We make control cases and vacuum cleaners for ventilation-cleaning firms and sell them from a catalogue. Customers ask for a tracked duct cleaning robot to go with them, so that nobody has to crawl into a duct.

1. We expect to sell 300 a year. Works cost: under €1,800.
2. It brushes and vacuums dry dust in rectangular ducts from 400 mm wide and from 250 to 700 mm high, with one size of brush.
3. The brush end carries 1 kg, counting spare brush weight and push on the duct.
4. It drives at 15 m/min or more, climbs and descends 20° with the brush in any position, and crosses 8 mm seams in both directions.
5. With the brush off it packs into 700 x 400 x 250 mm. It weighs at most 13 kg and can be lifted by one handle (120 N).
6. Our case supplies 24 V DC, 200 W. The robot takes at most 160 W in steady work. Our 10.5 mm tether has an aramid braid and a 14-pin GX20 plug.
7. All motion stops within 1 s of a lost link.
8. A stuck robot is hauled back by the tether with 150 N, none of it through the plug.
9. Our suction hose has a 1¼ inch camlock coupler (EN 14420-7, DN 32) and may pull with 120 N.
10. Anything that sticks out at the sides bears 100 N when leant on.
11. The operator sees ahead, behind and at the brush by live video.
12. Dust stays out of the electronics. Customers change boards and fuses with hand tools, without touching the running gear.
13. We are a small sheet-metal and machine shop. There is money for one production mould, up to €12,000, and no casting tools.

## Design

**What the duct heights ask for**

The low duct limits the body and the high duct sets the reach. A brush turning about the length of the duct can reach all four walls, so I mount it ahead of the tracks on a forward shaft. Its 250 mm filaments stand on a 32 mm core, which gives a radius of 266 mm when spinning.

A brush fixed at body height, 171 mm up, would reach 437 mm. To touch a 700 mm roof it would need a radius of 529 mm, and those filaments would fold up in the 250 mm duct. A single-stage vertical mast has only 138 mm between the deck and a 250 mm roof. Lifting the brush by that much gives 171 + 138 + 266 = 575 mm, also too low.

A long arm that lies flat over the body can do both. Its pivot is 183 mm high and 88 mm behind the middle. At 56° with the rails drawn in, the brush centre is at 183 + 501 sin 56° − 12 cos 56° = 592 mm. The tilted brush adds 266 cos 56° = 149 mm, so it reaches about 740 mm. The front rails slide out 100 mm by hand, which raises the reach to about 823 mm.

**Lifting the arm without a brake**

Level and drawn out, the 1 kg payload at 601 mm takes 5.9 N m. The brush motor takes about 3.2, the brush 1.7 and the rails with their plates about 2.5, so about 13 N m in all. A planetary gear motor at the pivot would need a brake. A bought linear actuator with a self-locking screw holds the arm with the power off.

It is 155 mm long shut and has 50 mm of stroke. Its lever about the pivot is 51 mm when level, 54 at most and 44 at the top. The rod therefore needs 13 / 0.051 = about 260 N. The driver limits it to 500 N of its rated 1000, which still gives 22 N m on the shortest lever. The swing uses practically the whole stroke, so the eye positions must be held well.

**An arm that wants to tip the robot**

This is the main trade-off. With the arm level, drawn out and loaded, I estimate the centre of mass 26 mm behind the front road wheels. The holding moment is 115 N x 26 mm = 3 N m, so about 7 N more on the brush lifts the rear.

The two rear corner mounts are therefore steel, while the front ones are aluminium. Steel adds about 0.24 kg each, 205 mm behind the front wheels, and so gives 1 N m of those 3. The rear wall is stainless steel and also bears the hose's pull. Starts and stops are ramps of 1 m/s². The lift backs off when its current shows about 4 N on the brush.

**Tracks from a catalogue belt**

A moulded crawler track would use up the one mould. A double-sided HTD 8M timing belt, 720 mm long and 30 wide, drives on its inner teeth and grips with its outer ones.

A 20-tooth sprocket at 110 rpm gives 110 x 0.16 = 17.6 m/min. Its pitch radius is 25.5 mm, so the rated 1.8 N m pulls 71 N a side, 141 N in all. With the payload, a 20° slope takes 11.75 x 9.81 x sin 20° = 39 N. The rest is for tether, hose and friction.

The two drive motors lie back to back. Each is 90 mm long behind its flange, which sets the box at 200 mm wide. It is 300 mm over the outer track plates, and four guide rollers stand out to 354 mm.

Two springs push each idler forward with about 62 N each. The lower belt run leaves at 47°, so the belt carries 124 / (1 + cos 47°) = 74 N, about the rated pull. In reverse the idler comes onto the ends of its slots after 1 mm, which keeps the belt from jumping.

Each road wheel hangs on a sprung arm with about 10 mm of travel. The spring gives about 180 N at 46 mm from the pivot, or 100 N at the wheel, 84 mm out.

**A nozzle that follows the floor**

The rubber strips hang 0.8 mm above the floor. A nozzle fixed to a chassis with 10 mm of suspension would alternately scrape and lose suction. So the 350 mm nozzle trails on a bent yoke, rides on two wheels of its own, and floats about 11.5 mm up and 5.5 down. A short 26 mm bore hose takes that movement and joins it to the camlock spigot on a welded stainless box.

The nozzle needs a channel, pockets, screw bosses and a round neck, so it gets the one mould: ABS, 2.5 mm walls, 1° of draft, and a side core for the neck. At €12,000 that is €40 a robot in the first year.

**Cut plates, sawn bar and few tools**

At 300 a year, plates are laser-cut, mostly from 3 mm 5052 aluminium, or from stainless steel where they wear or bear load. The arm and its posts are 20 mm slotted profile, sawn and tapped. Mounts are milled, and axles and wheels turned.

The outriggers need a stronger alloy. With 100 N on a roller's rim, 76 mm out, a 20 x 3 mm section sees 7600 / 30 = 253 MPa. That is past the yield point of 5052, 193 MPa, so they are 7075, which yields at about 460.

**Pulls from behind**

The tether's braid ends in a grip with a wire rope to an eye on the left post, and the cable between grip and plug stays slack. 150 N at 35 mm above the deck puts 150 x 35 / 10 = 525 N into the post's M5 screw, which is small for it: even in the softest stainless grade, A2-50, it yields at about 3,000 N.

The carrying handle is part of each side plate. Its bar is 12 x 3 mm over an 80 mm opening, with a 5.5 mm hole at mid-span. Lifted by one handle, the robot hangs on its side and bends the bar across its 3 mm. Spread over the hand, 120 N gives 1200 / 9.8 = 123 MPa, under the 193 of 5052. That takes the bar's ends as hinged; the plate holds them, which outweighs the notch at the hole.

**Electronics that drop out of the floor**

The control board and two track drivers stand on a hatch under the floor, sealed by a foam gasket squeezed from 3 to 2 mm. Eight screws free it, and the leads have 150 mm to spare. The inner belt tensioners lie in blind cells, so the axle slots do not open into the box. The brush lead is coiled between one clip on the fixed rail and one on the sliding rail, so that extension does not pull at the motor.

**Order of assembly**

Each track is built as a unit on its side plate. The belt is laid on slack, the outer plate closes the unit, and then the idler axle goes in. Both units are screwed to the floor plate, followed by the end walls with suction box and nozzle, the deck with its arm, the outriggers, the hatch, the brush and the tether.

**Check against the brief**

- Volume and cost: not costed; a priced parts list must show it under €1,800 before release. The stock belt, slotted profile, flat plates and single mould serve it.
- Ducts: met by size. The robot is 354 mm wide and about 207 high with the arm level; the flexible tether loop stands higher, under 250. Reach is about 740 mm, or 823 drawn out. One pass sweeps 532 mm of width, so wider ducts need more passes. The nozzle covers 350 mm; how well it takes up the dust, also along the walls, is to be tested. How hard the folded bristles press in a 250 mm duct is to be tested, because of the tipping margin.
- 1 kg at the brush: met on level ground, with only about 7 N in hand when drawn out. The lift holds the push to about 4 N. Deck stress at the posts is to be tested.
- Speed: met, 17.6 m/min against 15.
- Climbing 20°: the drives have the pull. I estimate that the robot rocks back at 24° with the arm fully raised. A start at 1 m/s² on the slope takes about 5°, more than the 4° in hand, so with the arm up this is missed. The start is to be tested once that is cured, as is the grip on dusty steel.
- Descending 20° in any position: missed. Level, drawn out and loaded, it tips at about 14° by estimate. Before release, for this and the climb, the road wheels must stand further apart, by a distance to be worked out for stops and starts on 20°; that takes a longer belt and perhaps a longer body. Until then the arm must be drawn in, level and unloaded first, and stopping on the slope is to be tested.
- Seams of 8 mm: the lowest hard point of the nozzle is 10.6 mm up. Crossing them is to be tested both ways.
- Packing: met, 634 x 354 x 207 mm with brush and tether off, in 700 x 400 x 250.
- Mass and handle: met, 10.75 kg of 13 and 123 MPa of 193.
- Power: not yet shown. Tracks and brush take 6 A (144 W), cameras and lamps 9 W; with the controls about 155 W by estimate, too near the 160 allowed. The draw must be measured before release, and the brush's current limit lowered if it is over. Lifting at the same time can add 30 W for a few seconds.
- Stop on a lost link: 0.5 s is planned, to be tested.
- Tether pull: missed. The post bears it, clear of the plug, but a robot caught at the floor rears up: 150 N x 147 mm = 22 N m, and its weight holds at most 115 N x 142 mm = 16 N m about the rear road wheels. Before release the rope must pull from lower down, yet clear over the nozzle, and the rear road wheels must move back far enough to hold 150 N there with the arm raised, drawn in and unloaded; the haul is to be tested. The model does not yet have these changes, for the slopes or for the tether: its road wheels and belt are still as described above, and its rope still pulls from the eye on the left post.
- Hose: the spigot is to the standard. 120 N puts about 235 N into each M4 screw of the box, against some 1,800 at yield in A2-50, which is met.
- Side load: the outriggers bear it, at 253 MPa in 7075 against about 460. The rollers' snap fit on their bearings, the outer belt tensioners and the nozzle's ends are to be tested.
- Views: met, with cameras at the front wall, arm and left handle. How much the turning bristles hide of the view ahead is to be tested.
- Service and dust: access is met, with eight screws. Sealing is to be tested.
- Tooling: one mould, not costed, cutting dies for the gasket and the rubber strips, and no castings. A toolmaker's quote has to confirm the €12,000 before the mould is ordered.

design.py (build123d, millimetres) builds the pieces and their assembly, and ends with product, the parts list, where each made piece names the folder of its shop programs. Its other words: bodies: what moves as one, the first standing still; joins: how the copies of a body hold; joints: a tree, each at 0 in the pose drawn; stops: copies that meet at the end of a range; loops: pins that close a linkage; couples: gears, screws, belts and cables; rolls: how it runs on the floor; springs: their two ends; cables: drawn only; order: each copy with the way it comes from, and how far; show: about six seconds of the product at work; along: threaded on before the wire is fixed; slings: cloth or cord fast to two bodies; yearly: how many are made in a year; spec: the ratings, loads, sizes and flows of such a product; drives: what moves each axis; tools: tool points with their payload. Part 1 of 4:

FILE: design.py
import math
from functools import cache

from build123d import *

# Tethered duct cleaning robot. x to the right, y forward (the brush end), z up; the origin lies under the middle of the chassis.

# ---- Stock and screws. Every screw in metal without a lock nut is set with medium threadlocker, but for the wing and hatch screws; the outer guide bolts and those at the brush and the nozzle have a nylon patch.
PLATE = 3  # aluminium plate, outer plates
SHEET = 2  # stainless sheet
BEND_R = 2
CLEAR = {3: 3.4, 4: 4.5, 5: 5.5, 6: 6.6}  # ISO 273, medium
PITCH = {3: 0.5, 4: 0.7, 5: 0.8, 6: 1.0, 10: 1.5}
CORE = {3: 2.5, 4: 3.3, 5: 4.2, 6: 5.0}  # tap drills
LEAD_IN = 0.4
BEARING_BORE, BEARING_D, BEARING_W = 8, 22, 7  # 608-2RS
METAL_SEAT, PLASTIC_SEAT, JOURNAL = BEARING_D - 0.005, BEARING_D - 0.08, BEARING_BORE + 0.004  # K7; acetal grips the ring; k5
SLIP_JOURNAL = BEARING_BORE - 0.02  # f6: a standing axle slides through inner rings by hand, so nothing is pressed through the balls
RUN, PRESS = 0.05, 0.04  # off a running shaft, on a pressed one
BEARING_RELIEF = 17  # clears the inner ring
COLLAR_D = 11  # bears on the inner ring only
SIDES = (1, -1)  # right, left

# ---- Chassis
BOX_W, BOX_L = 200, 336
FLOOR_Z, DECK_Z = 51, 112  # underside of the floor, top of the deck
BOX_X, BOX_Y = BOX_W / 2, BOX_L / 2
SEAM = 0.25  # the milled mounts set the box's size; a bead of silicone, not drawn, keeps dust out of the seams
ROOM_Y, ROOM_LOW, ROOM_HIGH = BOX_Y - PLATE, FLOOR_Z + PLATE, DECK_Z - PLATE
MOUNT_T, MOUNT_FROM = 15, 82  # the four corner mounts
MOUNT_X = BOX_X - MOUNT_T / 2
MOUNT_TAP = 8.5  # depth of their M4 threads
OUTRIGGER_SCREW_Y, DECK_SCREW_Y = (150, 135), 88
FLOOR_SCREW_Y = (150, 88)
HATCH_OPENING, HATCH_Y, HATCH_R, HATCH_LAP = (146, 202), 12.5, 6, 15  # the service hatch drops straight out of the floor, with the boards, fuses and plugs on it
GASKET_T, GASKET_SQUEEZED, GASKET_HOLE, HATCH_STANDOFF_D = 3, 2, 8, 7.1  # closed-cell EPDM foam; the hatch is drawn up against standoffs in the floor
HATCH_Z = FLOOR_Z - GASKET_SQUEEZED - PLATE
WALL_SCREW_Z = (ROOM_LOW + MOUNT_T / 2, ROOM_HIGH - MOUNT_T / 2)
SIDE_SCREWS = ((158, 95), (158, 68), (100, 102), (100, 60))  # (y, z)
CELL_TO, CELL_H, CELL_DEPTH, CELL_R = 153, 21, 13, 3.5  # a blind cell holds the inner tensioner, so the axle's slot doesn't lead into the box
HANDLE_Z, HANDLE_FOOT, HANDLE_TOP = 150, 85, 58  # height; half lengths
GRIP_Z, GRIP_FOOT, GRIP_TOP = (114, 138), 54, 40  # its opening
HANDLE_HOLE_Z, HANDLE_HOLE_PITCH = 144, 45
TAB_Z, TAB_ROOT, TAB_TIP = 22, 36, 29  # the tab that carries the swing pivot
SOCKET_Y, SOCKET_HOLE, SOCKET_SCREWS = -135, 20.2, 21  # GX20 flange socket
GROMMET_X, GROMMET_Y, GROMMET_HOLE = 39, -64, 16
EYE_UNIT_X, EYE_UNIT_Z, EYE_UNIT_HOLE = 65, 85, 10.5  # lamp and camera in the front wall
DECK_CLIP_FRONT, DECK_CLIP_MID = (40, 144), (48, -22)  # screws of the lead clips under the deck

# ---- Tracks
GAP = 44  # between side plate and outer plate
TRACK_X = BOX_X + PLATE + GAP / 2
OUTER_X = BOX_X + PLATE + GAP
HUB_Y, HUB_Z, IDLER_Y = 130, 78, 129
OUTER_R = 31
BELT_PITCH, BELT_TEETH, BELT_W = 8, 90, 30  # HTD D8M-720-30
BELT_LAND, BELT_TIP = 0.7, 4.1  # from the pitch line
TOOTH_ROOT, TOOTH_R = 2.9, 2.4
PULLEY_TEETH, PULLEY_W = 20, 32
PULLEY_PITCH_R = PULLEY_TEETH * BELT_PITCH / (2 * math.pi)
PULLEY_R = PULLEY_PITCH_R - BELT_LAND
GROOVE_DEPTH, GROOVE_MOUTH, GROOVE_R = 3.6, 3.0, 2.6  # HTD 8M
FLANGE_D, FLANGE_BORE, FLANGE_T, FLANGE_SCREW_R, FLANGE_TAP = 57, 20, 1.5, 17, 7.5
SET_SCREW_AT, REAMER_SHORT = -7, 0.5
STUB_D, STUB_SPIGOT, STUB_FLOAT = 12, 10, 0.3  # its bearing floats, and the outer plate draws off by hand for a belt change
SPACER_D, SPACER_TAP = 12, 11
LOCATOR_D, LOCATOR_L = 8, 2.5  # spigots of the plate spacers, in reamed holes: they keep the stub axle in line with the motor shaft
POST_PIN_D = 10
SPACER_Y, SPACER_Z = 76, 70
POST_PIN_Y, POST_PIN_Z = 46, 90
CHEVRONS, CHEVRON_PITCH, CHEVRON_W, CHEVRON_NOSE, CHEVRON_H, CHEVRON_Z = 10, 12.3, 4.5, 9, 19, 69
HUB_SLOTS = ((9.5, 3, 36), (17.5, 3.5, 58))  # radius, width, arc
SPARE_HOLES, SPARE_D = ((-69, 97), (-94, 70)), 5
SLOT_W, SLOT_END = 8.3, 143
TENSION_BACK = 1  # in reverse the idler comes onto the ends of its slots and frees 1.7 of belt; a tooth needs 7.9 to jump
TENSION_ON = 7  # it takes up 12 of the 13 of belt that both arms free at full bump
TENSION_OFF = 7.2  # from a plate to the spring's axis
SLIDER_L, SLIDER_H, SLIDER_T, SLIDER_REAR, SLIDER_BORE, SLIDER_PLAY = 22, 20, 12.5, 14, 10.8, 0.2
ABUTMENT_Y, ABUTMENT_FOOT, ABUTMENT_LEG, ABUTMENT_T, ABUTMENT_L = 89, 20, 12, 2, 24
ABUTMENT_SCREW, ABUTMENT_SCREW_AT = 8, (8, 16)  # off the spring's axis; from the heel
OUTER_BOLT_L, INNER_BOLT_L = 55, 40  # the outer guide bolt is threaded through the steel axle, the inner one is tight in the idler mount
JACK_NUT, JACK_SCREW_L, JACK_KEY_HOLE = (8, 2.5), 20, 3.2  # they hold the springs back while the axle goes in or out, and are then run back tight
TENSION_SPRING = dict(wire=1.3, outer=10, active_coils=10, free_length=40, fitted_length=IDLER_Y - SLIDER_REAR - ABUTMENT_Y)  # 62 N each, 73 N in the belt: the drive's rated pull
IDLER_AXLE_L, AXLE_NOSE = GAP + 2 * (PLATE + SLIDER_PLAY + SLIDER_BORE), 1
IDLER_COLLAR_L = (GAP - PULLEY_W) / 2 - 0.2
SHUTTER_D, SHUTTER_T = 30, 1.5  # the collar's flange covers the axle's slot
COLLAR_BODY_D, COLLAR_NOSE = FLANGE_BORE - 0.8, 0.5  # it lies in the pulley flange's bore, in line for the axle
SLEEVE_D, SLEEVE_BORE, SLEEVE_NOSE = BEARING_RELIEF - 1, 8.5, 2  # between the idler's inner rings; it lies in line for the axle
SLEEVE_L = PULLEY_W - 2 * BEARING_W - 0.1
FELT_D, FELT_BORE, FELT_T = 22, 7, 4

# ---- Suspension, measured from the swing pivot
SWING_Z, SWING_L, SWING_UP = 34, 84, 6.5
WHEEL_D, WHEEL_FLANGE_D, WHEEL_W, WHEEL_TREAD = 42, 50, 34, 30.6  # the flanges reach past the belt's teeth to its cords
WHEEL_Z = 2 * BELT_TIP + WHEEL_D / 2
WHEEL_AT = (SWING_L, WHEEL_Z - SWING_Z)
WHEEL_BEARING = 16  # outer face of its bearings
CHEEK_NEAR, CHEEK_FAR = -17.3, 19.6  # inner faces of an arm's cheeks: the two arms of a side interleave
CHEEK_EYE, CHEEK_END, CHEEK_TOP, CHEEK_LOW, CHEEK_NOTCH = 9, 11, -12.5, -24.5, -19
PIVOT_D, PIVOT_BODY_D, PIVOT_BODY_L = 10, 14, 34.4
AXLE_COLLAR_L, AXLE_TAP = 3.5, 10
SEAT_FROM, SEAT_TO, SEAT_TOP, SEAT_SCREW = 36, 57, -13, (53, -17)
SEAT_LOW, SEAT_TOE, SEAT_R = -20.5, -16, 3.5  # its underside is a skid, 5 above the belt's teeth at rest and 2 at full bump
EAR_W, EAR_TOP, EAR_FROM, EAR_LAP = 4, -9.5, 14.5, 1.5  # the spring stands off the seat's screws, so an ear at each end of its toe lies on a cheek's top edge and keeps it from turning
SPRING_POST_D, SPRING_POST_TOP, SPRING_POST_HOLE, SPRING_SHOULDER = 18, 63.5, POST_PIN_D, 11
SPRING_GUIDE_D, BOSS_TOP = 12.5, -5.9  # the seat's boss meets the post's end at full bump
POST_BORE, POST_EYE = 10, 5  # the rebound screw's head rides inside the post
# The rebound screw is a shoulder screw 4 x 10, M3
REBOUND_D = 4  # shoulder diameter, h8
REBOUND_L = 10  # shoulder length, +0.25 / 0
REBOUND_M = 3  # thread, major diameter
REBOUND_PITCH = 0.5  # thread pitch
REBOUND_B = 7  # thread length below the shoulder, neck included
REBOUND_NECK = 2.2  # neck diameter between thread and shoulder
REBOUND_NECKW = 1.5  # neck length, without thread
REBOUND_RELIEF = 1  # grinding relief under the head, where the shoulder doesn't guide
REBOUND_HEAD = 7  # head diameter
REBOUND_K = 3  # head height
REBOUND_HEX = 2  # hexagon socket, across flats
REBOUND_SOCKET = 1.5  # socket depth
POST_FLOOR = BOSS_TOP + REBOUND_L
ROAD_SPRING = dict(wire=2.5, outer=18, active_coils=3.5, free_length=30, fitted_length=SPRING_SHOULDER - SEAT_TOP)  # 183 N, 100 at the wheel, against 28 of weight and 53 of the belt's pull

# ---- Guide rollers
ROLLER_X, ROLLER_Y, ROLLER_D, ROLLER_H, ROLLER_LIP, ROLLER_EDGE = 158, 181, 38, 10, 1.5, 1
BEAD_D = BEARING_D - 0.6  # snaps over the bearing
OUTRIGGER_W, OUTRIGGER_INNER, OUTRIGGER_FROM, OUTRIGGER_ANGLE = 20, 81, 128, 15
STUD_HEAD = 1.2

# ---- Arm: s runs along it from the pivot, w square to it, upward
LIFT, LIFT_MAX = 22, 56  # degrees above level
RAIL, RAIL_X, RAIL_PLAY = 20, 35, 0.2  # 20 series V-slot profile, slot 6
RAIL_SLOT = ((4.6, 0), (3.1, 1.45), (3.1, 1.8), (5.5, 1.8), (5.5, 3.45), (2.85, 6.1))  # half width, depth
RAIL_CORNER, RAIL_TAP = 1.5, 14
PIVOT_Y, POST_L, HINGE_REACH = -88, 55, 16
PIVOT_Z = DECK_Z + POST_L + HINGE_REACH
HINGE_BASE, HINGE_CHEEK, HINGE_TAB = 4, 2.5, (5.9, 3, 1.5)
FORK_GAP, KNUCKLE_GAP, KNUCKLE_R = 15, 9.6, 7
HINGE_PIN_D, HINGE_HEAD, HINGE_PIN_L, CLIP_GROOVE = 6, (9, 1.5), 22.5, (5, 0.75)  # groove for DIN 6799 5
BUSH_D, BUSH_BORE, BUSH_L = 9, 6.1, KNUCKLE_GAP + 2 * HINGE_CHEEK
BASE_RAIL_L, MITRE = 277, 45  # along its middle
FRONT_RAIL_L, EXTENSION = 400, 100
FRONT_W = -RAIL - RAIL_PLAY
FRONT_FROM = HINGE_REACH + PLATE
FRONT_TO = FRONT_FROM + FRONT_RAIL_L
SLOT_NUT_L = 10
STOP_PIN, STOP_HOLE = (4, 14), 3.97  # an m6 dowel in a 5/32 inch reamed hole ends the front rail's travel
STOP_S = FRONT_FROM + EXTENSION + STOP_PIN[0] / 2
KEY_HEAD = ((2.85, 0), (2.85, 2), (4.8, 2), (4.8, 3.5), (3.4, 4.9))  # runs in the base rail's slot
BRIDGE_S, BRIDGE_L, BRIDGE_SCREW_PITCH = 169.5, 53, 39
CLAMP_FROM, CLAMP_SCREW_S, WING_S = 252, (260, 280), 277
MOTOR_PLATE_T, MOTOR_UP, MOTOR_HUMP_R, MOTOR_TAB = 4, 8, 24, (40, 16)
TIE_HOLE, TIE_HOLE_AT = 3, (15.5, -11.5)  # in the tab, for cable ties
POST_BRACKET, POST_BRACKET_T, POST_BRACKET_FOOT, POST_BRACKET_UP = 20, 3, 9.5, 14
ARM_CAMERA_S = 140
LEAD_CLIP_S = (26, 285)  # the brush lead's coil is stretched between a clip on the base rail and one under the front rail
WING_TURN, WING_OUT = 180, 2520  # degrees that free a front rail, and that take the screw out

# ---- Gear motors, 42 mm planetary
GEAR_D, GEAR_PILOT, GEAR_PILOT_H, GEAR_PCD, GEAR_TAP = 42, 25, 2.5, 35, 8
TRACK_GEAR_L, TRACK_CAN_L, TRACK_SHAFT = 46, 44, (8, 25, 17)  # shaft: diameter, length, flat
BRUSH_FLANGE_L, BRUSH_GEAR_L, BRUSH_CAN_L, BRUSH_SHAFT = 9, 31, 82, (10, 28, 20)
FLANGE_NOTCH = (2.5, 6, 5)  # depth, width, length

# ---- Lift actuator: rear pin on the deck, rod pin under the bridge
ACTUATOR_SHUT, ACTUATOR_STROKE, ACTUATOR_EYE, ACTUATOR_ROD = 155, 50, 6.4, 20
ACTUATOR_OFFSET, ACTUATOR_CAN_D, ACTUATOR_TUBE = 35, 38, 30
ACTUATOR_GEAR, ACTUATOR_CAN_TO, ACTUATOR_CAP = (14, 34), 99, (128, 138)
EYE_Y, EYE_Z, ROD_S, ROD_W = -62, 136, 178.5, -19
CLEVIS_GAP, CLEVIS_R, CLEVIS_SKIRT, PIN_HOLE = 21, 9, 12, 6.2
BRACKET_L, BRACKET_FOOT, BRACKET_SCREW, BRACKET_R, BRACKET_SKIRT = 30, 17.5, 11, 8, 12

# ---- Brush
CORE_D, CORE_L, CORE_FROM = 32, 125, 7
CORE_BORE_L = BRUSH_SHAFT[1] - CORE_FROM  # the shaft's end is its stop
LOCK_AT, LOCK_SCREW_L, LOCK_PROUD = 10, 30, 5
LOCK_HOLE = 5.1  # the lock screw is threaded through the steel shaft and lies in both walls of the core as a cross pin
TUFTS, TUFT_FIRST, TUFT_STEP, TUFT_TURN, TUFT_START = 20, 30, 4.5, 126, 212  # on a helix
TUFT_D, TUFT_SEAT, TUFT_L, TUFT_FAN = 8, 9, 250, 25
BRISTLES = 40
SAG, HANG, SWEEP = 56, 25, 0.3  # degrees that a tuft bends under its weight, standing out and hanging down; its set toward the arm

# ---- Suction
SUCTION_W, SUCTION_FOOT_W, SUCTION_Y = 100, 42, -229
SUCTION_TOP, SUCTION_KNEE, SUCTION_LOW = 86, 63, 16
SUCTION_NOTCH_Y, SUCTION_NOTCH_Z = -217, 55  # the nozzle rises and falls here
EARTH_SCREW_Y, EARTH_SCREW_Z = 7, 42  # in the right flank; it earths the hose's wire helix
SUCTION_SCREW_X, SUCTION_SCREW_Z, CLINCH_HOLE = 30, 72, 5.4
SPIGOT_Z, SPIGOT_L, SPIGOT_D, SPIGOT_BORE = 43, 46, 45.5, 27  # camlock adapter, EN 14420-7 DN 32 (1 1/4 inch)
SPIGOT_COLLAR, SPIGOT_GROOVE = (52, 8), (SPIGOT_L - 17.5, 35.3, 11)  # diameter, length; place, diameter, radius
SPIGOT_BOSS, SPIGOT_SOCKET, SPIGOT_FLARE = (49, 2.5), (34, 23), 46  # diameter, length; diameter, depth; the mouth in which the hose bends
SHOE_L, SHOE_GRIP, SHOE_MOUTH, NECK_SCREW_AT, NECK_SCREW_L = 11, 6, 32, 15.5, 5
NOZZLE_Y, NOZZLE_L, NOZZLE_W, NOZZLE_LOW, NOZZLE_END_Z = -176, 350, 50, 11, 33
NOZZLE_MID_Z, NOZZLE_FLAT = 40, 45  # the ridge lies under the suction box
NOZZLE_WALL, NOZZLE_CORNER, NOZZLE_EDGE, NOZZLE_INSIDE_R, DRAFT = 2.5, 5, 2, 1, 1
POCKET_W, POCKET_FROM, POCKET_TO, POCKET_DEPTH = 28, 55, 161, 11
HUMP_R, HUMP_Y, HUMP_Z = 24, -19, 37
NECK_Z, NECK_L, NECK_SOCKET, NECK_TAPER = 40, 5, (30.4, 6.5), 0.6  # its axis lies under the spigot's, as the nozzle rises further than it falls
STRIP_L, STRIP_T, STRIP_LOW, STRIP_TOP = 330, 2, 0.8, 21
INLETS, INLET_PITCH, INLET_W, INLET_H, INLET_R = 10, 32, 18, 7, 3  # dirt and most of the air come in through the front strip
FRAME_L, FRAME_W, FRAME_Z, FRAME_RAIL, FRAME_RUNG = 318, 40.6, 13, 5, 8  # the strips hang on the lugs of a frame, which shuts them in against the nozzle's walls
LUGS, LUG_PITCH, LUG_L, LUG_OUT, LUG_SLOT = 11, 30, 10, 1.8, PLATE + 0.3
FRAME_SCREW, FRAME_SCREW_AT = (2.9, 9.5), ((66, 9), (128, -9))
FRAME_BOSS_D, FRAME_BOSS_HOLE, FRAME_BOSS_ROOT = 5.8, (2.3, 7.2), 0.6
CASTOR_D, CASTOR_W, CASTOR_X, CASTOR_Z, CASTOR_PIN, CASTOR_RIB = 30, 8, 168, 15, (4, 14), 20

# ---- Nozzle float: it trails on a yoke and rides on its own wheels, 11.5 up and 5.5 down, so the tracks keep the robot's weight
FLOAT_Y, FLOAT_UP, FLOAT_DOWN = -26, 4.4, 2.2  # the pivot lies on the spigot's axis; degrees
YOKE_PLAY, YOKE_H, YOKE_STRAIGHT, YOKE_EYE, YOKE_TAIL, YOKE_HOLE = 0.3, 16, 10, 7, 18, 8
YOKE_SCREW_X, YOKE_SCREW_PITCH, YOKE_SCREW_Z, NUT_PLATE = 78, 14, 27.5, (24, 10)
YOKE_BUSH_D, YOKE_BUSH_BORE, YOKE_BUSH_HEAD = YOKE_HOLE - 0.2, 4.2, (12, 1.2)
HOSE_D, HOSE_BORE = 30, 26  # joins neck and spigot; its 40 free length takes 11 of offset up and 10 down, on a radius of 34 or more

# ---- Cameras, lamps and lanyard
BARREL_D, BARREL_L = 22, 34
CLIP_BAND, CLIP_LINER, CLIP_W, CLIP_REACH = 0.8, 1.5, 12, 20
CLIP_AXIS, CLIP_EARS = BARREL_D / 2 + CLIP_LINER + CLIP_BAND, 2 * CLIP_BAND
TIE_EYE_Z, TIE_EYE_R, TIE_EYE_WIRE, TIE_EYE_OUT = 147, 7.5, 3.5, 14
HOOK_L, HOOK_WIRE, HOOK_WIDE, HOOK_NARROW = 60, 5, 10.5, 6  # radii to the wire's middle
HOOK_DROOP, HOOK_DROP = 10, 13.6  # it hangs toward the tether
HOOK_EYELET, GATE_RIVET = (9, 5, 4), (2.2, 4)  # diameter, bore, width; diameter, from the gate's heel
TETHER_D, ROPE = 10.5, 2.5
ANCHOR_D, ANCHOR_L, ANCHOR_SHANK, ANCHOR_LEAN = 12.5, 36, (4.5, 14), 60  # the cable grip, which passes the tether's pull to the lanyard
LEAD_CLIP_W, LEAD_CLIP_T, LEAD_CLIP_GAP, LEAD_CLIP_BEND, LEAD_CLIP_HOLE, LEAD_CLIP_REACH = 10, 1.2, 0.2, 1, 4.4, 10  # nylon P-clips, M4
LEAD_CLIP_EARS = 2 * LEAD_CLIP_T + LEAD_CLIP_GAP
BRUSH_LEAD, THIN_CLIP, CLIP_WASHER = 4, 3, 1

# ---- Boards
BOARD_Z, BOARD_T, BOARD_HOLE, BOARD_EDGE, STANDOFF_D = HATCH_Z + 12, 1.6, 3.2, 5, 4.2
CONTROL_BOARD, CONTROL_Y = (140, 110), 55
DRIVER_BOARD, DRIVER_X, DRIVER_Y = (64, 60), 38, -55
CONTROL_PLUGS = {"power": (-14, -47), "signal": (14, -47), "right track": (46, -47), "left track": (-46, -47), "brush": (-62, -8), "lift": (62, -12),
                 "rear camera": (-63, 14), "lamp": (-63, 30), "arm camera": (63, 14), "front camera": (-40, 48), "front lamp": (40, 48)}
DRIVER_PLUGS = {"control": (0, 23), "phases": (-12, -23), "halls": (11, -24)}
PLUG_H = 7

UP, DOWN, FORE, AFT = (0, 0, 1), (0, 0, -1), (0, 1, 0), (0, -1, 0)
ABOVE, BELOW = (Align.CENTER, Align.CENTER, Align.MIN), (Align.CENTER, Align.CENTER, Align.MAX)
OVER = Rot(180, 0, 0)


def seat(at, way, x=None):
    """A place at a point, with its z along a way."""
    return Plane(origin=at, z_dir=way, x_dir=x).location


def holes(d, points):
    with Locations(*points):
        Circle(d / 2, mode=Mode.SUBTRACT)


def drilled(at, along, d, depth):
    with Locations(seat(at, along)):
        Cylinder(d / 2, depth, align=ABOVE, mode=Mode.SUBTRACT)


def lead_in(at, along, d):
    with Locations(seat(at, along)):
        Cone(d / 2 + LEAD_IN, d / 2, LEAD_IN, align=ABOVE, mode=Mode.SUBTRACT)


def lead_ins(x, y, thickness, d):
    """At both mouths of a hole through a plate."""
    lead_in((x, y, 0), UP, d)
    lead_in((x, y, thickness), DOWN, d)


def drill_depth(d, depth):
    return depth + 2 * PITCH[d]


def tapped(at, along, d, depth):
    """A blind thread at its major diameter, and the tap drill's hole under it."""
    drilled(at, along, d, depth)
    drilled(at, along, CORE[d], drill_depth(d, depth))


def turned(profile, mode=Mode.ADD):
    """Revolves (diameter, z) corners about z."""
    with BuildSketch(Plane.XZ) as half:
        Polygon(*[(d / 2, z) for d, z in profile], align=None)
    revolve(half.sketch, axis=Axis.Z, mode=mode)


def ring(d, bore, length, edge=0.3):
    return [(bore, 0), (d - 2 * edge, 0), (d, edge), (d, length - edge), (d - 2 * edge, length), (bore, length)]


def corners(sketch, points):
    return [v for v in sketch.vertices() if any(math.dist((v.X, v.Y), p) < 0.01 for p in points)]


def mirrored(half):
    return [*half, *[(-x, y) for x, y in half[::-1]]]


def bolt_circle(r, start=45):
    return [(r * math.cos(math.radians(start + 90 * k)), r * math.sin(math.radians(start + 90 * k))) for k in range(4)]


def board_holes(size, x=0, y=0):
    return [(x + i * (size[0] / 2 - BOARD_EDGE), y + j * (size[1] / 2 - BOARD_EDGE)) for i in SIDES for j in SIDES]


def plan(x, ys):
    """The four corners' copies of points in plan."""
    return [(s * x, e * y) for s in SIDES for e in SIDES for y in ys]


STANDOFFS = [*board_holes(CONTROL_BOARD, 0, CONTROL_Y), *[p for s in SIDES for p in board_holes(DRIVER_BOARD, s * DRIVER_X, DRIVER_Y)]]
HATCH_SCREWS = [(i * (HATCH_OPENING[0] + HATCH_LAP) / 2, HATCH_Y + j * (HATCH_OPENING[1] + HATCH_LAP) / 2) for i in (1, 0, -1) for j in (1, 0, -1) if i or j]
DECK_CLIP_HOLES = mirrored([DECK_CLIP_FRONT]) + mirrored([DECK_CLIP_MID])
SOCKET_HOLES = [(i * SOCKET_SCREWS / 2, SOCKET_Y + j * SOCKET_SCREWS / 2) for i in SIDES for j in SIDES]
FOOT_HOLES = [*[(s * (RAIL_X - RAIL / 2 - POST_BRACKET_FOOT), PIVOT_Y) for s in SIDES], *[(s * (CLEVIS_GAP / 2 + BRACKET_SCREW), EYE_Y) for s in SIDES]]
WALL_HOLES = [(s * MOUNT_X, z) for s in SIDES for z in WALL_SCREW_Z]
LOCATOR_HOLES, PIN_HOLES = [(e * SPACER_Y, SPACER_Z) for e in SIDES], [*[(e * POST_PIN_Y, POST_PIN_Z) for e in SIDES], (0, SWING_Z)]
SPACER_HOLES = LOCATOR_HOLES + PIN_HOLES
ABUTMENT_HOLES = [(ABUTMENT_Y - ABUTMENT_T + at, HUB_Z + e * ABUTMENT_SCREW) for at in ABUTMENT_SCREW_AT for e in SIDES]
MOUNT_TAPS = [*[((y, ROOM_HIGH, MOUNT_T / 2), AFT) for y in (*OUTRIGGER_SCREW_Y, DECK_SCREW_Y)], *[((y, ROOM_LOW, MOUNT_T / 2), FORE) for y in FLOOR_SCREW_Y],
              *[((ROOM_Y, z, MOUNT_T / 2), (-1, 0, 0)) for z in WALL_SCREW_Z]]
MOUNT_BORE = GEAR_D + 0.3


# ================================================================ Chassis
@cache
def make_deck():
    with BuildPart() as deck:
        with BuildSketch():
            Rectangle(BOX_W - 2 * SEAM, BOX_L)
            holes(CLEAR[4], plan(MOUNT_X, (*OUTRIGGER_SCREW_Y, DECK_SCREW_Y)) + FOOT_HOLES + DECK_CLIP_HOLES)
            holes(CLEAR[5], [(s * RAIL_X, PIVOT_Y) for s in SIDES])
            holes(SOCKET_HOLE, [(0, SOCKET_Y)])
            holes(CLEAR[3], SOCKET_HOLES)
            holes(GROMMET_HOLE, [(s * GROMMET_X, GROMMET_Y) for s in SIDES])
        extrude(amount=PLATE)
    return deck.part


def hatch_outline():
    with Locations((0, HATCH_Y)):
        RectangleRounded(*[size + 2 * HATCH_LAP for size in HATCH_OPENING], HATCH_LAP / 2)


def hatch_opening():
    with Locations((0, HATCH_Y)):
        RectangleRounded(*HATCH_OPENING, HATCH_R, mode=Mode.SUBTRACT)


@cache
def make_floor_plate():
    with BuildPart() as floor:
        with BuildSketch():
            Rectangle(BOX_W - 2 * SEAM, BOX_L)
            hatch_opening()
            holes(CLEAR[4], plan(MOUNT_X, FLOOR_SCREW_Y))
            holes(HATCH_STANDOFF_D, HATCH_SCREWS)
        extrude(amount=PLATE)
    return floor.part


@cache
def make_hatch():
    with BuildPart() as hatch:
        with BuildSketch():
            hatch_outline()
            holes(CLEAR[4], HATCH_SCREWS)
            holes(STANDOFF_D, STANDOFFS)
        extrude(amount=PLATE)
    return hatch.part


@cache
def make_hatch_gasket():  # self-adhesive, at its free thickness
    with BuildPart() as gasket:
        with BuildSketch():
            hatch_outline()
            hatch_opening()
            holes(GASKET_HOLE, HATCH_SCREWS)
        extrude(amount=GASKET_T)
    return gasket.part


def end_wall(*pairs):
    """pairs: (diameter, x, z) of holes that it has on both sides."""
    with BuildPart() as wall:
        with BuildSketch():
            with Locations((0, (ROOM_LOW + ROOM_HIGH) / 2)):
                Rectangle(BOX_W - 2 * SEAM, ROOM_HIGH - ROOM_LOW - 2 * SEAM)
            holes(CLEAR[4], WALL_HOLES)
            for d, *at in pairs:
                holes(d, mirrored([tuple(at)]))
        extrude(amount=PLATE)
    return wall.part


@cache
def make_rear_wall():
    return end_wall((CLEAR[4], SUCTION_SCREW_X, SUCTION_SCREW_Z))


@cache
def make_front_wall():
    return end_wall((EYE_UNIT_HOLE, EYE_UNIT_X, EYE_UNIT_Z), (JACK_KEY_HOLE, BOX_X - TENSION_OFF, HUB_Z))


def idler_slot(to):
    rear = IDLER_Y - TENSION_BACK + (SLOT_W - BEARING_BORE) / 2
    with Locations(((rear + to) / 2, HUB_Z)):
        SlotCenterToCenter(to - rear, SLOT_W, mode=Mode.SUBTRACT)


@cache
def make_side_plate():
    """Inner plate of a track unit, with the carrying handle. Its x is the robot's y, its y the height."""
    handle = [(HANDLE_FOOT, DECK_Z), (HANDLE_TOP, HANDLE_Z)]
    tab = [(TAB_TIP, TAB_Z), (TAB_ROOT, FLOOR_Z)]
    with BuildSketch() as grip:
        Polygon(*mirrored([(GRIP_FOOT, GRIP_Z[0]), (GRIP_TOP, GRIP_Z[1])]), align=None)
        fillet(grip.vertices(), 3)
    with BuildPart() as plate:
        with BuildSketch() as outline:
            Polygon(*mirrored([*tab, (BOX_Y, FLOOR_Z), (BOX_Y, DECK_Z), *handle]), align=None)
            fillet(corners(outline, mirrored(handle + tab)), 6)
            add(grip.sketch, mode=Mode.SUBTRACT)
            holes(CLEAR[5], [(k * HANDLE_HOLE_PITCH, HANDLE_HOLE_Z) for k in (-1, 0, 1)])
            holes(CLEAR[4], [(e * y, z) for e in SIDES for y, z in SIDE_SCREWS])
            holes(CLEAR[6], PIN_HOLES)
            holes(LOCATOR_D, LOCATOR_HOLES)
            holes(CLINCH_HOLE, [(FLOAT_Y, SPIGOT_Z)])
            holes(GEAR_PILOT, [(-HUB_Y, HUB_Z)])  # the gearbox's pilot
            holes(CLEAR[4], [(y - HUB_Y, z + HUB_Z) for y, z in bolt_circle(GEAR_PCD / 2)])
            idler_slot(IDLER_Y + TENSION_ON + 1)
        extrude(amount=PLATE)
        lead_ins(-HUB_Y, HUB_Z, PLATE, GEAR_PILOT)
        for y, z in LOCATOR_HOLES:
            lead_ins(y, z, PLATE, LOCATOR_D)
    return plate.part


def mount_block():
    """A corner block that ties deck, floor, end wall and side plate together. Its x runs toward the end wall."""
    with Locations((MOUNT_FROM, ROOM_LOW, 0)):
        Box(ROOM_Y - MOUNT_FROM, ROOM_HIGH - ROOM_LOW, MOUNT_T, align=Align.MIN)
    for y, z in SIDE_SCREWS:
        drilled((y, z, 0), UP, 4, MOUNT_T)
    for at, along in MOUNT_TAPS:
        tapped(at, along, 4, MOUNT_TAP)


@cache
def make_motor_mount():
    with BuildPart() as mount:
        mount_block()
        drilled((HUB_Y, HUB_Z, 0), UP, MOUNT_BORE, MOUNT_T)
        lead_ins(HUB_Y, HUB_Z, MOUNT_T, MOUNT_BORE)
    return mount.part


CELL_THREADS = [((MOUNT_FROM, HUB_Z, MOUNT_T - TENSION_OFF), (1, 0, 0), ABUTMENT_Y - MOUNT_FROM), ((ROOM_Y, HUB_Z, MOUNT_T - TENSION_OFF), (-1, 0, 0), ROOM_Y - CELL_TO)]  # guide bolt, jack screw


@cache
def make_idler_mount():  # the right one; the side plate closes its cell
    with BuildPart() as mount:
        mount_block()
        with BuildSketch(Plane.XY.offset(MOUNT_T)):
            with Locations(((ABUTMENT_Y + CELL_TO) / 2, HUB_Z)):
                RectangleRounded(CELL_TO - ABUTMENT_Y, CELL_H, CELL_R)
        extrude(amount=-CELL_DEPTH, mode=Mode.SUBTRACT)
        for at, along, wall in CELL_THREADS:
            drilled(at, along, 5, wall)
    return mount.part


@cache
def make_left_idler_mount():
    right = make_idler_mount()
    with BuildPart() as mount:
        mirror(right, about=Plane.YZ)
    return mount.part


# ================================================================ Tracks
@cache
def make_outer_plate():
    tab = mirrored([(TAB_TIP, TAB_Z), (TAB_ROOT, HUB_Z - OUTER_R)])
    tail, top = -((CHEVRONS - 1) * CHEVRON_PITCH + CHEVRON_NOSE + CHEVRON_W) / 2, CHEVRON_H / 2
    with BuildPart() as plate:
        with BuildSketch() as outline:
            with Locations((0, HUB_Z)):
                SlotCenterToCenter(2 * HUB_Y, 2 * OUTER_R)
            Polygon(*tab, align=None)
            fillet(corners(outline, [tab[0], tab[-1]]), 6)
            with Locations(*[(tail + k * CHEVRON_PITCH, CHEVRON_Z) for k in range(CHEVRONS)]):
                Polygon((0, -top), (CHEVRON_W, -top), (CHEVRON_W + CHEVRON_NOSE, 0), (CHEVRON_W, top), (0, top), (CHEVRON_NOSE, 0), align=None, mode=Mode.SUBTRACT)
            for r, width, arc in HUB_SLOTS:
                for k in range(4):
                    SlotArc(Edge.make_circle(r, Plane((-HUB_Y, HUB_Z, 0)), 90 * k + 360 - arc / 2, 90 * k + 360 + arc / 2), width, mode=Mode.SUBTRACT)
            holes(STUB_SPIGOT, [(-HUB_Y, HUB_Z)])
            holes(CLEAR[6], PIN_HOLES)
            holes(LOCATOR_D, LOCATOR_HOLES)
            holes(SPARE_D, SPARE_HOLES)
            holes(3, ABUTMENT_HOLES)
            idler_slot(SLOT_END)
        extrude(amount=PLATE)
        lead_ins(-HUB_Y, HUB_Z, PLATE, STUB_SPIGOT)
        for y, z in LOCATOR_HOLES:
            lead_ins(y, z, PLATE, LOCATOR_D)
    return plate.part


LOCATOR = LOCATOR_D - 0.03
PLATE_SPACER = [(LOCATOR - 2 * LEAD_IN, -LOCATOR_L), (LOCATOR, LEAD_IN - LOCATOR_L), (LOCATOR, 0), (SPACER_D, 0)]
PLATE_SPACER += [(d, GAP - z) for d, z in PLATE_SPACER[::-1]]
POST_PIN, POST_STOP = POST_PIN_D - RUN, (GAP - SPRING_POST_D) / 2
STRUT_SPACER = [(SPACER_D - 2 * LEAD_IN, 0), (SPACER_D, LEAD_IN), (SPACER_D, POST_STOP), (POST_PIN, POST_STOP), (POST_PIN, GAP - LEAD_IN), (POST_PIN - 2 * LEAD_IN, GAP)]


def spacer(profile):
    """A turned stay between side plate and outer plate, tapped at both ends."""
    spigot = -profile[0][1]
    with BuildPart() as stay:
        turned(solid(profile))
        tapped((0, 0, -spigot), UP, 6, SPACER_TAP + spigot)
        tapped((0, 0, GAP + spigot), DOWN, 6, SPACER_TAP + spigot)
    return stay.part


@cache
def make_plate_spacer():
    return spacer(PLATE_SPACER)


@cache
def make_strut_spacer():
    """Carries a spring post, which stops on its shoulder."""
    return spacer(STRUT_SPACER)


@cache
def pulley_section():
    """20-tooth HTD 8M pulley stock."""
    centre = PULLEY_R - GROOVE_DEPTH + GROOVE_R
    with BuildSketch() as groove:
        with BuildLine():
            Polyline((centre, -GROOVE_R), (PULLEY_R + 0.3, -GROOVE_MOUTH), (PULLEY_R + 0.3, GROOVE_MOUTH), (centre, GROOVE_R))
            ThreePointArc((centre, GROOVE_R), (centre - GROOVE_R, 0), (centre, -GROOVE_R))
        make_face()
    with BuildSketch() as section:
        Circle(PULLEY_R)
        with PolarLocations(0, PULLEY_TEETH):
            add(groove.sketch, mode=Mode.SUBTRACT)
    return section.sketch


FLANGE_TAPS = [((x, y, s * PULLEY_W / 2), (0, 0, -s)) for s in SIDES for x, y in bolt_circle(FLANGE_SCREW_R)]


def pulley_blank():
    extrude(pulley_section(), amount=PULLEY_W / 2, both=True)
    for at, along in FLANGE_TAPS:
        tapped(at, along, 3, FLANGE_TAP)


def seat_profile(face, inward, depth=BEARING_W, d=METAL_SEAT):
    """A 608 seat with its lead-in, from a face along z."""
    return [(d + 2 * LEAD_IN, face), (d, face + inward * LEAD_IN), (d, face + inward * depth)]


def solid(profile):
    return [(0, profile[0][1]), *profile, (0, profile[-1][1])]


SPROCKET_SEAT = [*seat_profile(PULLEY_W / 2, -1), (BEARING_RELIEF, PULLEY_W / 2 - BEARING_W), (BEARING_RELIEF, PULLEY_W / 2 - BEARING_W - 1)]
SPROCKET_DRILL, SPROCKET_BORE_L = TRACK_SHAFT[0] - 0.1, BOX_X + TRACK_SHAFT[1] - (TRACK_X - PULLEY_W / 2)
IDLER_SEATS = [seat_profile(s * PULLEY_W / 2, -s) for s in SIDES]


@cache
def make_sprocket():
    with BuildPart() as sprocket:
        pulley_blank()
        drilled((0, 0, -PULLEY_W / 2), UP, SPROCKET_DRILL, SPROCKET_BORE_L)  # the shaft's end stops on its floor
        drilled((0, 0, -PULLEY_W / 2), UP, TRACK_SHAFT[0], SPROCKET_BORE_L - REAMER_SHORT)
        lead_in((0, 0, -PULLEY_W / 2), UP, TRACK_SHAFT[0])
        turned(solid(SPROCKET_SEAT), Mode.SUBTRACT)
        drilled((0, 0, SET_SCREW_AT), (1, 0, 0), 5, PULLEY_R)
    return sprocket.part


@cache
def make_idler():
    with BuildPart() as idler:
        pulley_blank()
        Cylinder(BEARING_RELIEF / 2, PULLEY_W, mode=Mode.SUBTRACT)
        for profile in IDLER_SEATS:
            turned(solid(profile), Mode.SUBTRACT)
    return idler.part


@cache
def make_pulley_flange():
    with BuildPart() as flange:
        with BuildSketch():
            Circle(FLANGE_D / 2)
            holes(FLANGE_BORE, [(0, 0)])
            holes(CLEAR[3], bolt_circle(FLANGE_SCREW_R))
        extrude(amount=FLANGE_T)
    return flange.part


STUB_SHOULDER = (GAP - PULLEY_W) / 2
STUB = [(SLIP_JOURNAL - 2 * LEAD_IN, -BEARING_W), (SLIP_JOURNAL, LEAD_IN - BEARING_W), (SLIP_JOURNAL, STUB_FLOAT), (STUB_D, STUB_FLOAT), (STUB_D, STUB_SHOULDER), (STUB_SPIGOT + PRESS, STUB_SHOULDER),
        (STUB_SPIGOT + PRESS, STUB_SHOULDER + PLATE - LEAD_IN), (STUB_SPIGOT + PRESS - 2 * LEAD_IN, STUB_SHOULDER + PLATE)]


@cache
def make_stub_axle():  # carries the sprocket's outer end
    with BuildPart() as stub:
        turned(solid(STUB))
    return stub.part


AXLE_CROSS_AT = IDLER_AXLE_L - SLIDER_PLAY - SLIDER_BORE + TENSION_OFF


@cache
def make_idler_axle():  # the outer guide bolt pins it
    with BuildPart() as axle:
        turned(ring(SLIP_JOURNAL, 0, IDLER_AXLE_L, LEAD_IN)[3:] + ring(SLIP_JOURNAL, 0, IDLER_AXLE_L, AXLE_NOSE)[:3])
        drilled((-BEARING_BORE / 2, 0, AXLE_CROSS_AT), (1, 0, 0), 5, BEARING_BORE)
    return axle.part


COLLAR_BORE = BEARING_BORE + 0.2
IDLER_COLLAR = [(COLLAR_D, 0), (COLLAR_D, COLLAR_NOSE), (COLLAR_BODY_D - 0.4, COLLAR_NOSE), (COLLAR_BODY_D, COLLAR_NOSE + 0.2), (COLLAR_BODY_D, IDLER_COLLAR_L - SHUTTER_T),
                (SHUTTER_D, IDLER_COLLAR_L - SHUTTER_T), (SHUTTER_D, IDLER_COLLAR_L - 0.3), (SHUTTER_D - 0.6, IDLER_COLLAR_L)]


@cache
def make_idler_collar():
    with BuildPart() as collar:
        turned([(COLLAR_BORE, 0), *IDLER_COLLAR, (COLLAR_BORE, IDLER_COLLAR_L)])
    return collar.part


SLEEVE_END = [(COLLAR_D - 0.4, 0), (COLLAR_D, 0.2), (COLLAR_D, SLEEVE_NOSE), (SLEEVE_D - 2 * LEAD_IN, SLEEVE_NOSE), (SLEEVE_D, SLEEVE_NOSE + LEAD_IN)]
IDLER_SLEEVE = [*SLEEVE_END, *[(d, SLEEVE_L - z) for d, z in SLEEVE_END[::-1]]]


@cache
def make_idler_sleeve():
    with BuildPart() as sleeve:
        turned([(SLEEVE_BORE, 0), *IDLER_SLEEVE, (SLEEVE_BORE, SLEEVE_L)])
    return sleeve.part


@cache
def make_axle_collar():
    with BuildPart() as collar:
        turned(ring(COLLAR_D, COLLAR_BORE, AXLE_COLLAR_L, 0.2))
    return collar.part


SLIDER_HOLE = BEARING_BORE + 0.1
SLIDER_GUIDE = ((-SLIDER_REAR, 0, TENSION_OFF - SLIDER_PLAY), (1, 0, 0), CLEAR[5], SLIDER_REAR + 4.5)


@cache
def make_slider():
    """Passes a spring's push to one end of the idler axle; the guide bolt lies loose in it."""
    with BuildPart() as slider:
        with Locations((SLIDER_L / 2 - SLIDER_REAR, 0, 0)):
            Box(SLIDER_L, SLIDER_H, SLIDER_T, align=ABOVE)
        drilled((0, 0, 0), UP, SLIDER_HOLE, SLIDER_BORE + 0.2)
        lead_in((0, 0, 0), UP, SLIDER_HOLE)
        drilled(*SLIDER_GUIDE)
        lead_in(*SLIDER_GUIDE[:3])
    return slider.part


def angle_bar(foot, leg, wall, length):
    """Stock angle along z, its heel on the axis and its foot along x."""
    with BuildSketch() as section:
        Polygon((0, 0), (foot, 0), (foot, wall), (wall, wall), (wall, leg), (0, leg), align=None)
    extrude(section.sketch, amount=length / 2, both=True)


ABUTMENT_FOOT_HOLES = [(at, 0, s * ABUTMENT_SCREW) for at in ABUTMENT_SCREW_AT for s in SIDES]


@cache
def make_spring_abutment():
    with BuildPart() as abutment:
        angle_bar(ABUTMENT_FOOT, ABUTMENT_LEG, ABUTMENT_T, ABUTMENT_L)
        drilled((0, TENSION_OFF, 0), (1, 0, 0), CLEAR[5], ABUTMENT_T)
        for at in ABUTMENT_FOOT_HOLES:
            drilled(at, FORE, CLEAR[3], ABUTMENT_T)
    return abutment.part


def coil(wire, outer, fitted_length, **_):
    with BuildPart() as spring:
        Cylinder(outer / 2, fitted_length, align=ABOVE)
        Cylinder(outer / 2 - wire, fitted_length, align=ABOVE, mode=Mode.SUBTRACT)
    return spring.part


@cache
def make_tension_spring():
    return coil(**TENSION_SPRING)


@cache
def make_road_spring():
    return coil(**ROAD_SPRING)


@cache
def make_felt_ring():  # wipes the motor shaft
    with BuildPart() as felt:
        with BuildSketch():
            Circle(FELT_D / 2)
            holes(FELT_BORE, [(0, 0)])
        extrude(amount=FELT_T)
    return felt.part


def belt_path():
    """The pitch line, anticlockwise from the sprocket: (length, point at a distance along it and off it) for each run and wrap."""
    road_r = WHEEL_D / 2 + BELT_TIP
    wheels = [((-HUB_Y, HUB_Z), PULLEY_PITCH_R), ((-SWING_L, WHEEL_Z), road_r), ((SWING_L, WHEEL_Z), road_r), ((IDLER_Y, HUB_Z), PULLEY_PITCH_R)]
    pairs = list(zip(wheels, wheels[1:] + wheels[:1]))
    outward = [math.atan2(b[1] - a[1], b[0] - a[0]) - math.acos((ra - rb) / math.dist(a, b)) for (a, ra), (b, rb) in pairs]
    stretches = []
    for k, ((a, ra), (b, rb)) in enumerate(pairs):
        came, goes = outward[k - 1], outward[k]
        stretches.append(((goes - came) % math.tau * ra, lambda s, h, a=a, r=ra, t=came: (a[0] + (r + h) * math.cos(t + s / r), a[1] + (r + h) * math.sin(t + s / r))))
        stretches.append((math.sqrt(math.dist(a, b) ** 2 - (ra - rb) ** 2), lambda s, h, a=a, r=ra, t=goes: (a[0] + (r + h) * math.cos(t) - s * math.sin(t), a[1] + (r + h) * math.sin(t) + s * math.cos(t))))
    return stretches


@cache
def make_track():
    """Double-sided timing belt, as it lies round sprocket, road wheels and idler."""
    stretches = belt_path()
    loop = sum(length for length, _ in stretches)

    def point(s, h):
        s %= loop
        for length, at in stretches:
            if s <= length:
                return at(s, h)
            s -= length

    def teeth(way):
        edges, pitch = [], loop / BELT_TEETH
        for k in range(BELT_TEETH):
            s, flank = k * pitch, BELT_TIP - TOOTH_R
            a, b, tip, c, d, e = [point(s + u, way * h) for u, h in ((-TOOTH_ROOT, BELT_LAND), (-TOOTH_R, flank), (0, BELT_TIP), (TOOTH_R, flank), (TOOTH_ROOT, BELT_LAND), (pitch - TOOTH_ROOT, BELT_LAND))]
            edges += [Edge.make_line(a, b), Edge.make_three_point_arc(b, tip, c), Edge.make_line(c, d), Edge.make_three_point_arc(d, point(s + pitch / 2, way * BELT_LAND * 1.03), e)]
        return Wire(edges)

    with BuildPart() as track:
        extrude(Face(teeth(1), [teeth(-1)]), amount=BELT_W, dir=UP)
    return track.part


# ================================================================ Suspension
@cache
def make_swing_cheek():
    """x runs from the pivot toward the road wheel, y upward."""
    with BuildSketch() as neck:
        with Locations(WHEEL_AT):
            Circle(CHEEK_END)
        with Locations((SEAT_TO - 2, (CHEEK_TOP + CHEEK_LOW) / 2)):
            Circle((CHEEK_TOP - CHEEK_LOW) / 2)
        make_hull()
    with BuildPart() as cheek:
        with BuildSketch():
            Circle(CHEEK_EYE)
            Polygon((-CHEEK_EYE, 0), (-3, CHEEK_NOTCH), (6, CHEEK_NOTCH), (16, CHEEK_LOW), (SEAT_TO - 2, CHEEK_LOW), (SEAT_TO - 2, CHEEK_TOP), (24, CHEEK_TOP), (CHEEK_EYE, 0), align=None)
            add(neck.sketch)
            holes(PIVOT_D, [(0, 0)])
            holes(CLEAR[5], [WHEEL_AT])
            holes(CLEAR[4], [SEAT_SCREW])
        extrude(amount=SHEET)
    return cheek.part


PIVOT_PIN = [(PIVOT_D - RUN - 2 * LEAD_IN, 0), (PIVOT_D - RUN, LEAD_IN), (PIVOT_D - RUN, (GAP - PIVOT_BODY_L) / 2), (PIVOT_BODY_D, (GAP - PIVOT_BODY_L) / 2)]
PIVOT_PIN += [(d, GAP - z) for d, z in PIVOT_PIN[::-1]]


@cache
def make_pivot_pin():
    return spacer(PIVOT_PIN)


REBOUND_TAP = REBOUND_B + 2


@cache
def seat_section(top):
    heel = (SEAT_SCREW[0] - SEAT_R, SEAT_LOW), (SEAT_TO, SEAT_LOW)
    with BuildSketch() as section:
        Polygon((SEAT_FROM, top), (SEAT_FROM, SEAT_TOE), *heel, (SEAT_TO, top), align=None)
        fillet(corners(section, heel), SEAT_R)
        fillet(corners(section, [(SEAT_FROM, SEAT_TOE)]), 1.5)
    return section.sketch

@cache
def make_spring_seat():
    """Lies between an arm's cheeks and rises with the belt. Its boss holds the spring and the rebound screw; z is upward."""
    with BuildPart() as block:
        extrude(Plane.XZ.offset(CHEEK_NEAR) * seat_section(SEAT_TOP), amount=CHEEK_FAR - CHEEK_NEAR)
        with Locations((POST_PIN_Y, 0, SEAT_TOP)):
            Cylinder(SPRING_GUIDE_D / 2, BOSS_TOP - SEAT_TOP, align=ABOVE)
        chamfer(block.edges().group_by(Axis.Z)[-1], LEAD_IN)
        with BuildSketch(Plane.YZ.offset(SEAT_FROM)):
            for s, end in ((1, -CHEEK_NEAR), (-1, CHEEK_FAR)):
                ear = (EAR_FROM, SEAT_TOP), (end, SEAT_TOP), (end, CHEEK_TOP), (end + EAR_LAP, CHEEK_TOP), (end + EAR_LAP, EAR_TOP), (EAR_FROM, EAR_TOP)
                Polygon(*[(s * y, z) for y, z in ear][::s], align=None)
        extrude(amount=EAR_W)
        tapped((POST_PIN_Y, 0, BOSS_TOP), DOWN, 3, REBOUND_TAP)
        tapped((SEAT_SCREW[0], -CHEEK_FAR, SEAT_SCREW[1]), FORE, 4, AXLE_TAP)
        tapped((SEAT_SCREW[0], -CHEEK_NEAR, SEAT_SCREW[1]), AFT, 4, AXLE_TAP)
    return block.part


SPRING_POST = [(SPRING_GUIDE_D - 0.6, 0), (SPRING_GUIDE_D, 0.3), (SPRING_GUIDE_D, SPRING_SHOULDER), (SPRING_POST_D, SPRING_SHOULDER), (SPRING_POST_D, SPRING_POST_TOP - LEAD_IN), (SPRING_POST_D - 2 * LEAD_IN, SPRING_POST_TOP)]
POST_CROSS_HOLE = [((0, s * SPRING_POST_D / 2, POST_PIN_Z - SWING_Z), (0, -s, 0)) for s in SIDES]


@cache
def make_spring_post():
    """Hangs on a strut spacer and ends level with the swing pivot. Its end is the bump stop, the floor of its bore the rebound stop."""
    with BuildPart() as post:
        turned([(POST_EYE, 0), *SPRING_POST, (POST_BORE, SPRING_POST_TOP), (POST_BORE, POST_FLOOR), (POST_EYE, POST_FLOOR)])
        drilled(*POST_CROSS_HOLE[0], SPRING_POST_HOLE, SPRING_POST_D)
        for at, along in POST_CROSS_HOLE:
            lead_in(at, along, SPRING_POST_HOLE)
    return post.part


WHEEL_SEATS = [seat_profile(s * WHEEL_W / 2, -s, WHEEL_W / 2 - WHEEL_BEARING + BEARING_W, PLASTIC_SEAT) for s in SIDES]


@cache
def make_road_wheel():
    rim = [(WHEEL_FLANGE_D, WHEEL_W / 2), (WHEEL_FLANGE_D, WHEEL_TREAD / 2), (WHEEL_D, WHEEL_TREAD / 2)]
    with BuildPart() as wheel:
        turned([(BEARING_RELIEF, WHEEL_W / 2), *rim, *[(d, -z) for d, z in rim[::-1]], (BEARING_RELIEF, -WHEEL_W / 2)])
        for profile in WHEEL_SEATS:
            turned(solid(profile), Mode.SUBTRACT)
    return wheel.part


WHEEL_AXLE = [(COLLAR_D, CHEEK_NEAR), (COLLAR_D, -WHEEL_BEARING), (SLIP_JOURNAL, -WHEEL_BEARING), (SLIP_JOURNAL, CHEEK_FAR - 0.3), (SLIP_JOURNAL - 0.6, CHEEK_FAR)]


@cache
def make_wheel_axle():
    with BuildPart() as axle:
        turned(solid(WHEEL_AXLE))
        tapped((0, 0, CHEEK_NEAR), UP, 5, AXLE_TAP)
        tapped((0, 0, CHEEK_FAR), DOWN, 5, AXLE_TAP)
    return axle.part


# ================================================================ Guide rollers
@cache
def make_outrigger():
    """Drawn round its roller, as it lies at the front right corner; turned over for the other hand."""
    half, slope = OUTRIGGER_W / 2, math.radians(OUTRIGGER_ANGLE)
    inner, outer, heel = OUTRIGGER_INNER - ROLLER_X, OUTRIGGER_INNER + OUTRIGGER_W - ROLLER_X, OUTRIGGER_FROM - ROLLER_Y
    across = (-half * math.sin(slope), half * math.cos(slope))
    elbow, crook = (inner, inner * math.tan(slope) + half / math.cos(slope)), (outer, outer * math.tan(slope) - half / math.cos(slope))
    with BuildPart() as arm:
        with BuildSketch() as outline:
            Polygon((inner, heel), (outer, heel), crook, (-across[0], -across[1]), across, elbow, align=None)
            fillet(corners(outline, [elbow]), 14)
            fillet(corners(outline, [crook, (inner, heel), (outer, heel)]), 2)
            Circle(half)
            holes(CLEAR[5], [(0, 0)])
            holes(CLEAR[4], [(MOUNT_X - ROLLER_X, y - ROLLER_Y) for y in OUTRIGGER_SCREW_Y])
        extrude(amount=PLATE)
    return arm.part


ROLLER_MOUTH = seat_profile(ROLLER_H, -1, 0.6, BEAD_D)
ROLLER_SEAT = [(PLASTIC_SEAT, ROLLER_LIP + BEARING_W), (PLASTIC_SEAT, ROLLER_LIP)]


@cache
def make_guide_roller():
    with BuildPart() as roller:
        Cylinder(ROLLER_D / 2, ROLLER_H, align=ABOVE)
        fillet(roller.edges().filter_by(GeomType.CIRCLE), ROLLER_EDGE)
        Cylinder(BEARING_RELIEF / 2, ROLLER_H, align=ABOVE, mode=Mode.SUBTRACT)
        turned(solid(ROLLER_MOUTH + ROLLER_SEAT), Mode.SUBTRACT)
    return roller.part


STUD_L = BEARING_W + AXLE_COLLAR_L - 0.2
ROLLER_STUD = [(JOURNAL - 0.6, -STUD_L), (JOURNAL, 0.3 - STUD_L), (JOURNAL, 0), (COLLAR_D, 0), (COLLAR_D, STUD_HEAD - 0.3), (COLLAR_D - 0.6, STUD_HEAD)]


@cache
def make_roller_stud():
    with BuildPart() as stud:
        turned([(5, -STUD_L), *ROLLER_STUD, (5, STUD_HEAD)])
    return stud.part


# ================================================================ Arm
@cache
def rail_section():
    with BuildSketch() as slot:
        Polygon(*mirrored([(RAIL_SLOT[0][0], RAIL / 2 + 1), *[(u, RAIL / 2 - d) for u, d in RAIL_SLOT]][::-1]), align=None)
    with BuildSketch() as section:
        RectangleRounded(RAIL, RAIL, RAIL_CORNER)
        with PolarLocations(0, 4):
            add(slot.sketch, mode=Mode.SUBTRACT)
        holes(CORE[5], [(0, 0)])
    return section.sketch


def tapped_rail(length):
    with BuildPart() as rail:
        extrude(rail_section(), amount=length)
        drilled((0, 0, 0), UP, 5, RAIL_TAP)
        drilled((0, 0, length), DOWN, 5, RAIL_TAP)
    return rail.part


@cache
def make_post():
    return tapped_rail(POST_L)


@cache
def make_front_rail():
    return tapped_rail(FRONT_RAIL_L)


@cache
def make_base_rail():
    with BuildPart() as rail:
        extrude(rail_section(), amount=BASE_RAIL_L + RAIL)
        split(bisect_by=Plane((0, 0, BASE_RAIL_L), z_dir=(0, -math.tan(math.radians(MITRE)), 1)), keep=Keep.BOTTOM)
        drilled((0, 0, 0), UP, 5, RAIL_TAP)
        drilled((0, RAIL / 2, STOP_S - HINGE_REACH), AFT, STOP_HOLE, RAIL)
    return rail.part


@cache
def make_post_bracket():
    with BuildPart() as bracket:
        angle_bar(POST_BRACKET, POST_BRACKET, POST_BRACKET_T, RAIL)
        drilled((POST_BRACKET_FOOT, 0, 0), FORE, CLEAR[4], POST_BRACKET_T)
        drilled((0, POST_BRACKET_UP, 0), (1, 0, 0), CLEAR[4], POST_BRACKET_T)
    return bracket.part


def hinge_half(gap, r, bore):
    """A base on a rail's end, with a tab in the rail's slot and two cheeks; the pin lies along x."""
    with BuildPart() as half:
        with BuildSketch(Plane.YZ):
            Rectangle(2 * r, HINGE_REACH, align=(Align.CENTER, Align.MIN))
            with Locations((0, HINGE_REACH)):
                Circle(r)
            holes(bore, [(0, HINGE_REACH)])
        extrude(amount=gap / 2 + HINGE_CHEEK, both=True)
        Box(gap, RAIL, 2 * HINGE_REACH, align=ABOVE, mode=Mode.SUBTRACT)
        Box(RAIL, RAIL, HINGE_BASE, align=ABOVE)
        with Locations((0, (HINGE_TAB[1] - RAIL) / 2, 0)):
            Box(*HINGE_TAB, align=BELOW)
        drilled((0, 0, 0), UP, CLEAR[5], HINGE_BASE)
        for s in SIDES:
            lead_in((s * (gap / 2 + HINGE_CHEEK), 0, HINGE_REACH), (-s, 0, 0), bore)
    return half.part


@cache
def make_hinge_fork():
    return hinge_half(FORK_GAP, RAIL / 2, HINGE_PIN_D)


@cache
def make_hinge_knuckle():
    return hinge_half(KNUCKLE_GAP, KNUCKLE_R, BUSH_D)


CLIP_AT = -RAIL - 0.2  # the groove's near side
HINGE_PIN = [(HINGE_PIN_D - RUN - 2 * LEAD_IN, -HINGE_PIN_L), (HINGE_PIN_D - RUN, LEAD_IN - HINGE_PIN_L), (HINGE_PIN_D - RUN, 0), (HINGE_HEAD[0], 0), (HINGE_HEAD[0], HINGE_HEAD[1] - 0.3), (HINGE_HEAD[0] - 0.6, HINGE_HEAD[1])]


@cache
def make_hinge_pin():
    with BuildPart() as pin:
        turned(solid(HINGE_PIN))
        with BuildSketch(Plane.XY.offset(CLIP_AT)):
            Circle(HINGE_PIN_D)
            holes(CLIP_GROOVE[0], [(0, 0)])
        extrude(amount=-CLIP_GROOVE[1], mode=Mode.SUBTRACT)
    return pin.part


@cache
def make_hinge_bush():
    with BuildPart() as bush:
        turned(ring(BUSH_D + 2 * PRESS, BUSH_BORE, BUSH_L))
    return bush.part


BRIDGE_HOLES = [(x, e * BRIDGE_SCREW_PITCH / 2) for x in (RAIL_X, -RAIL_X, 0) for e in SIDES]
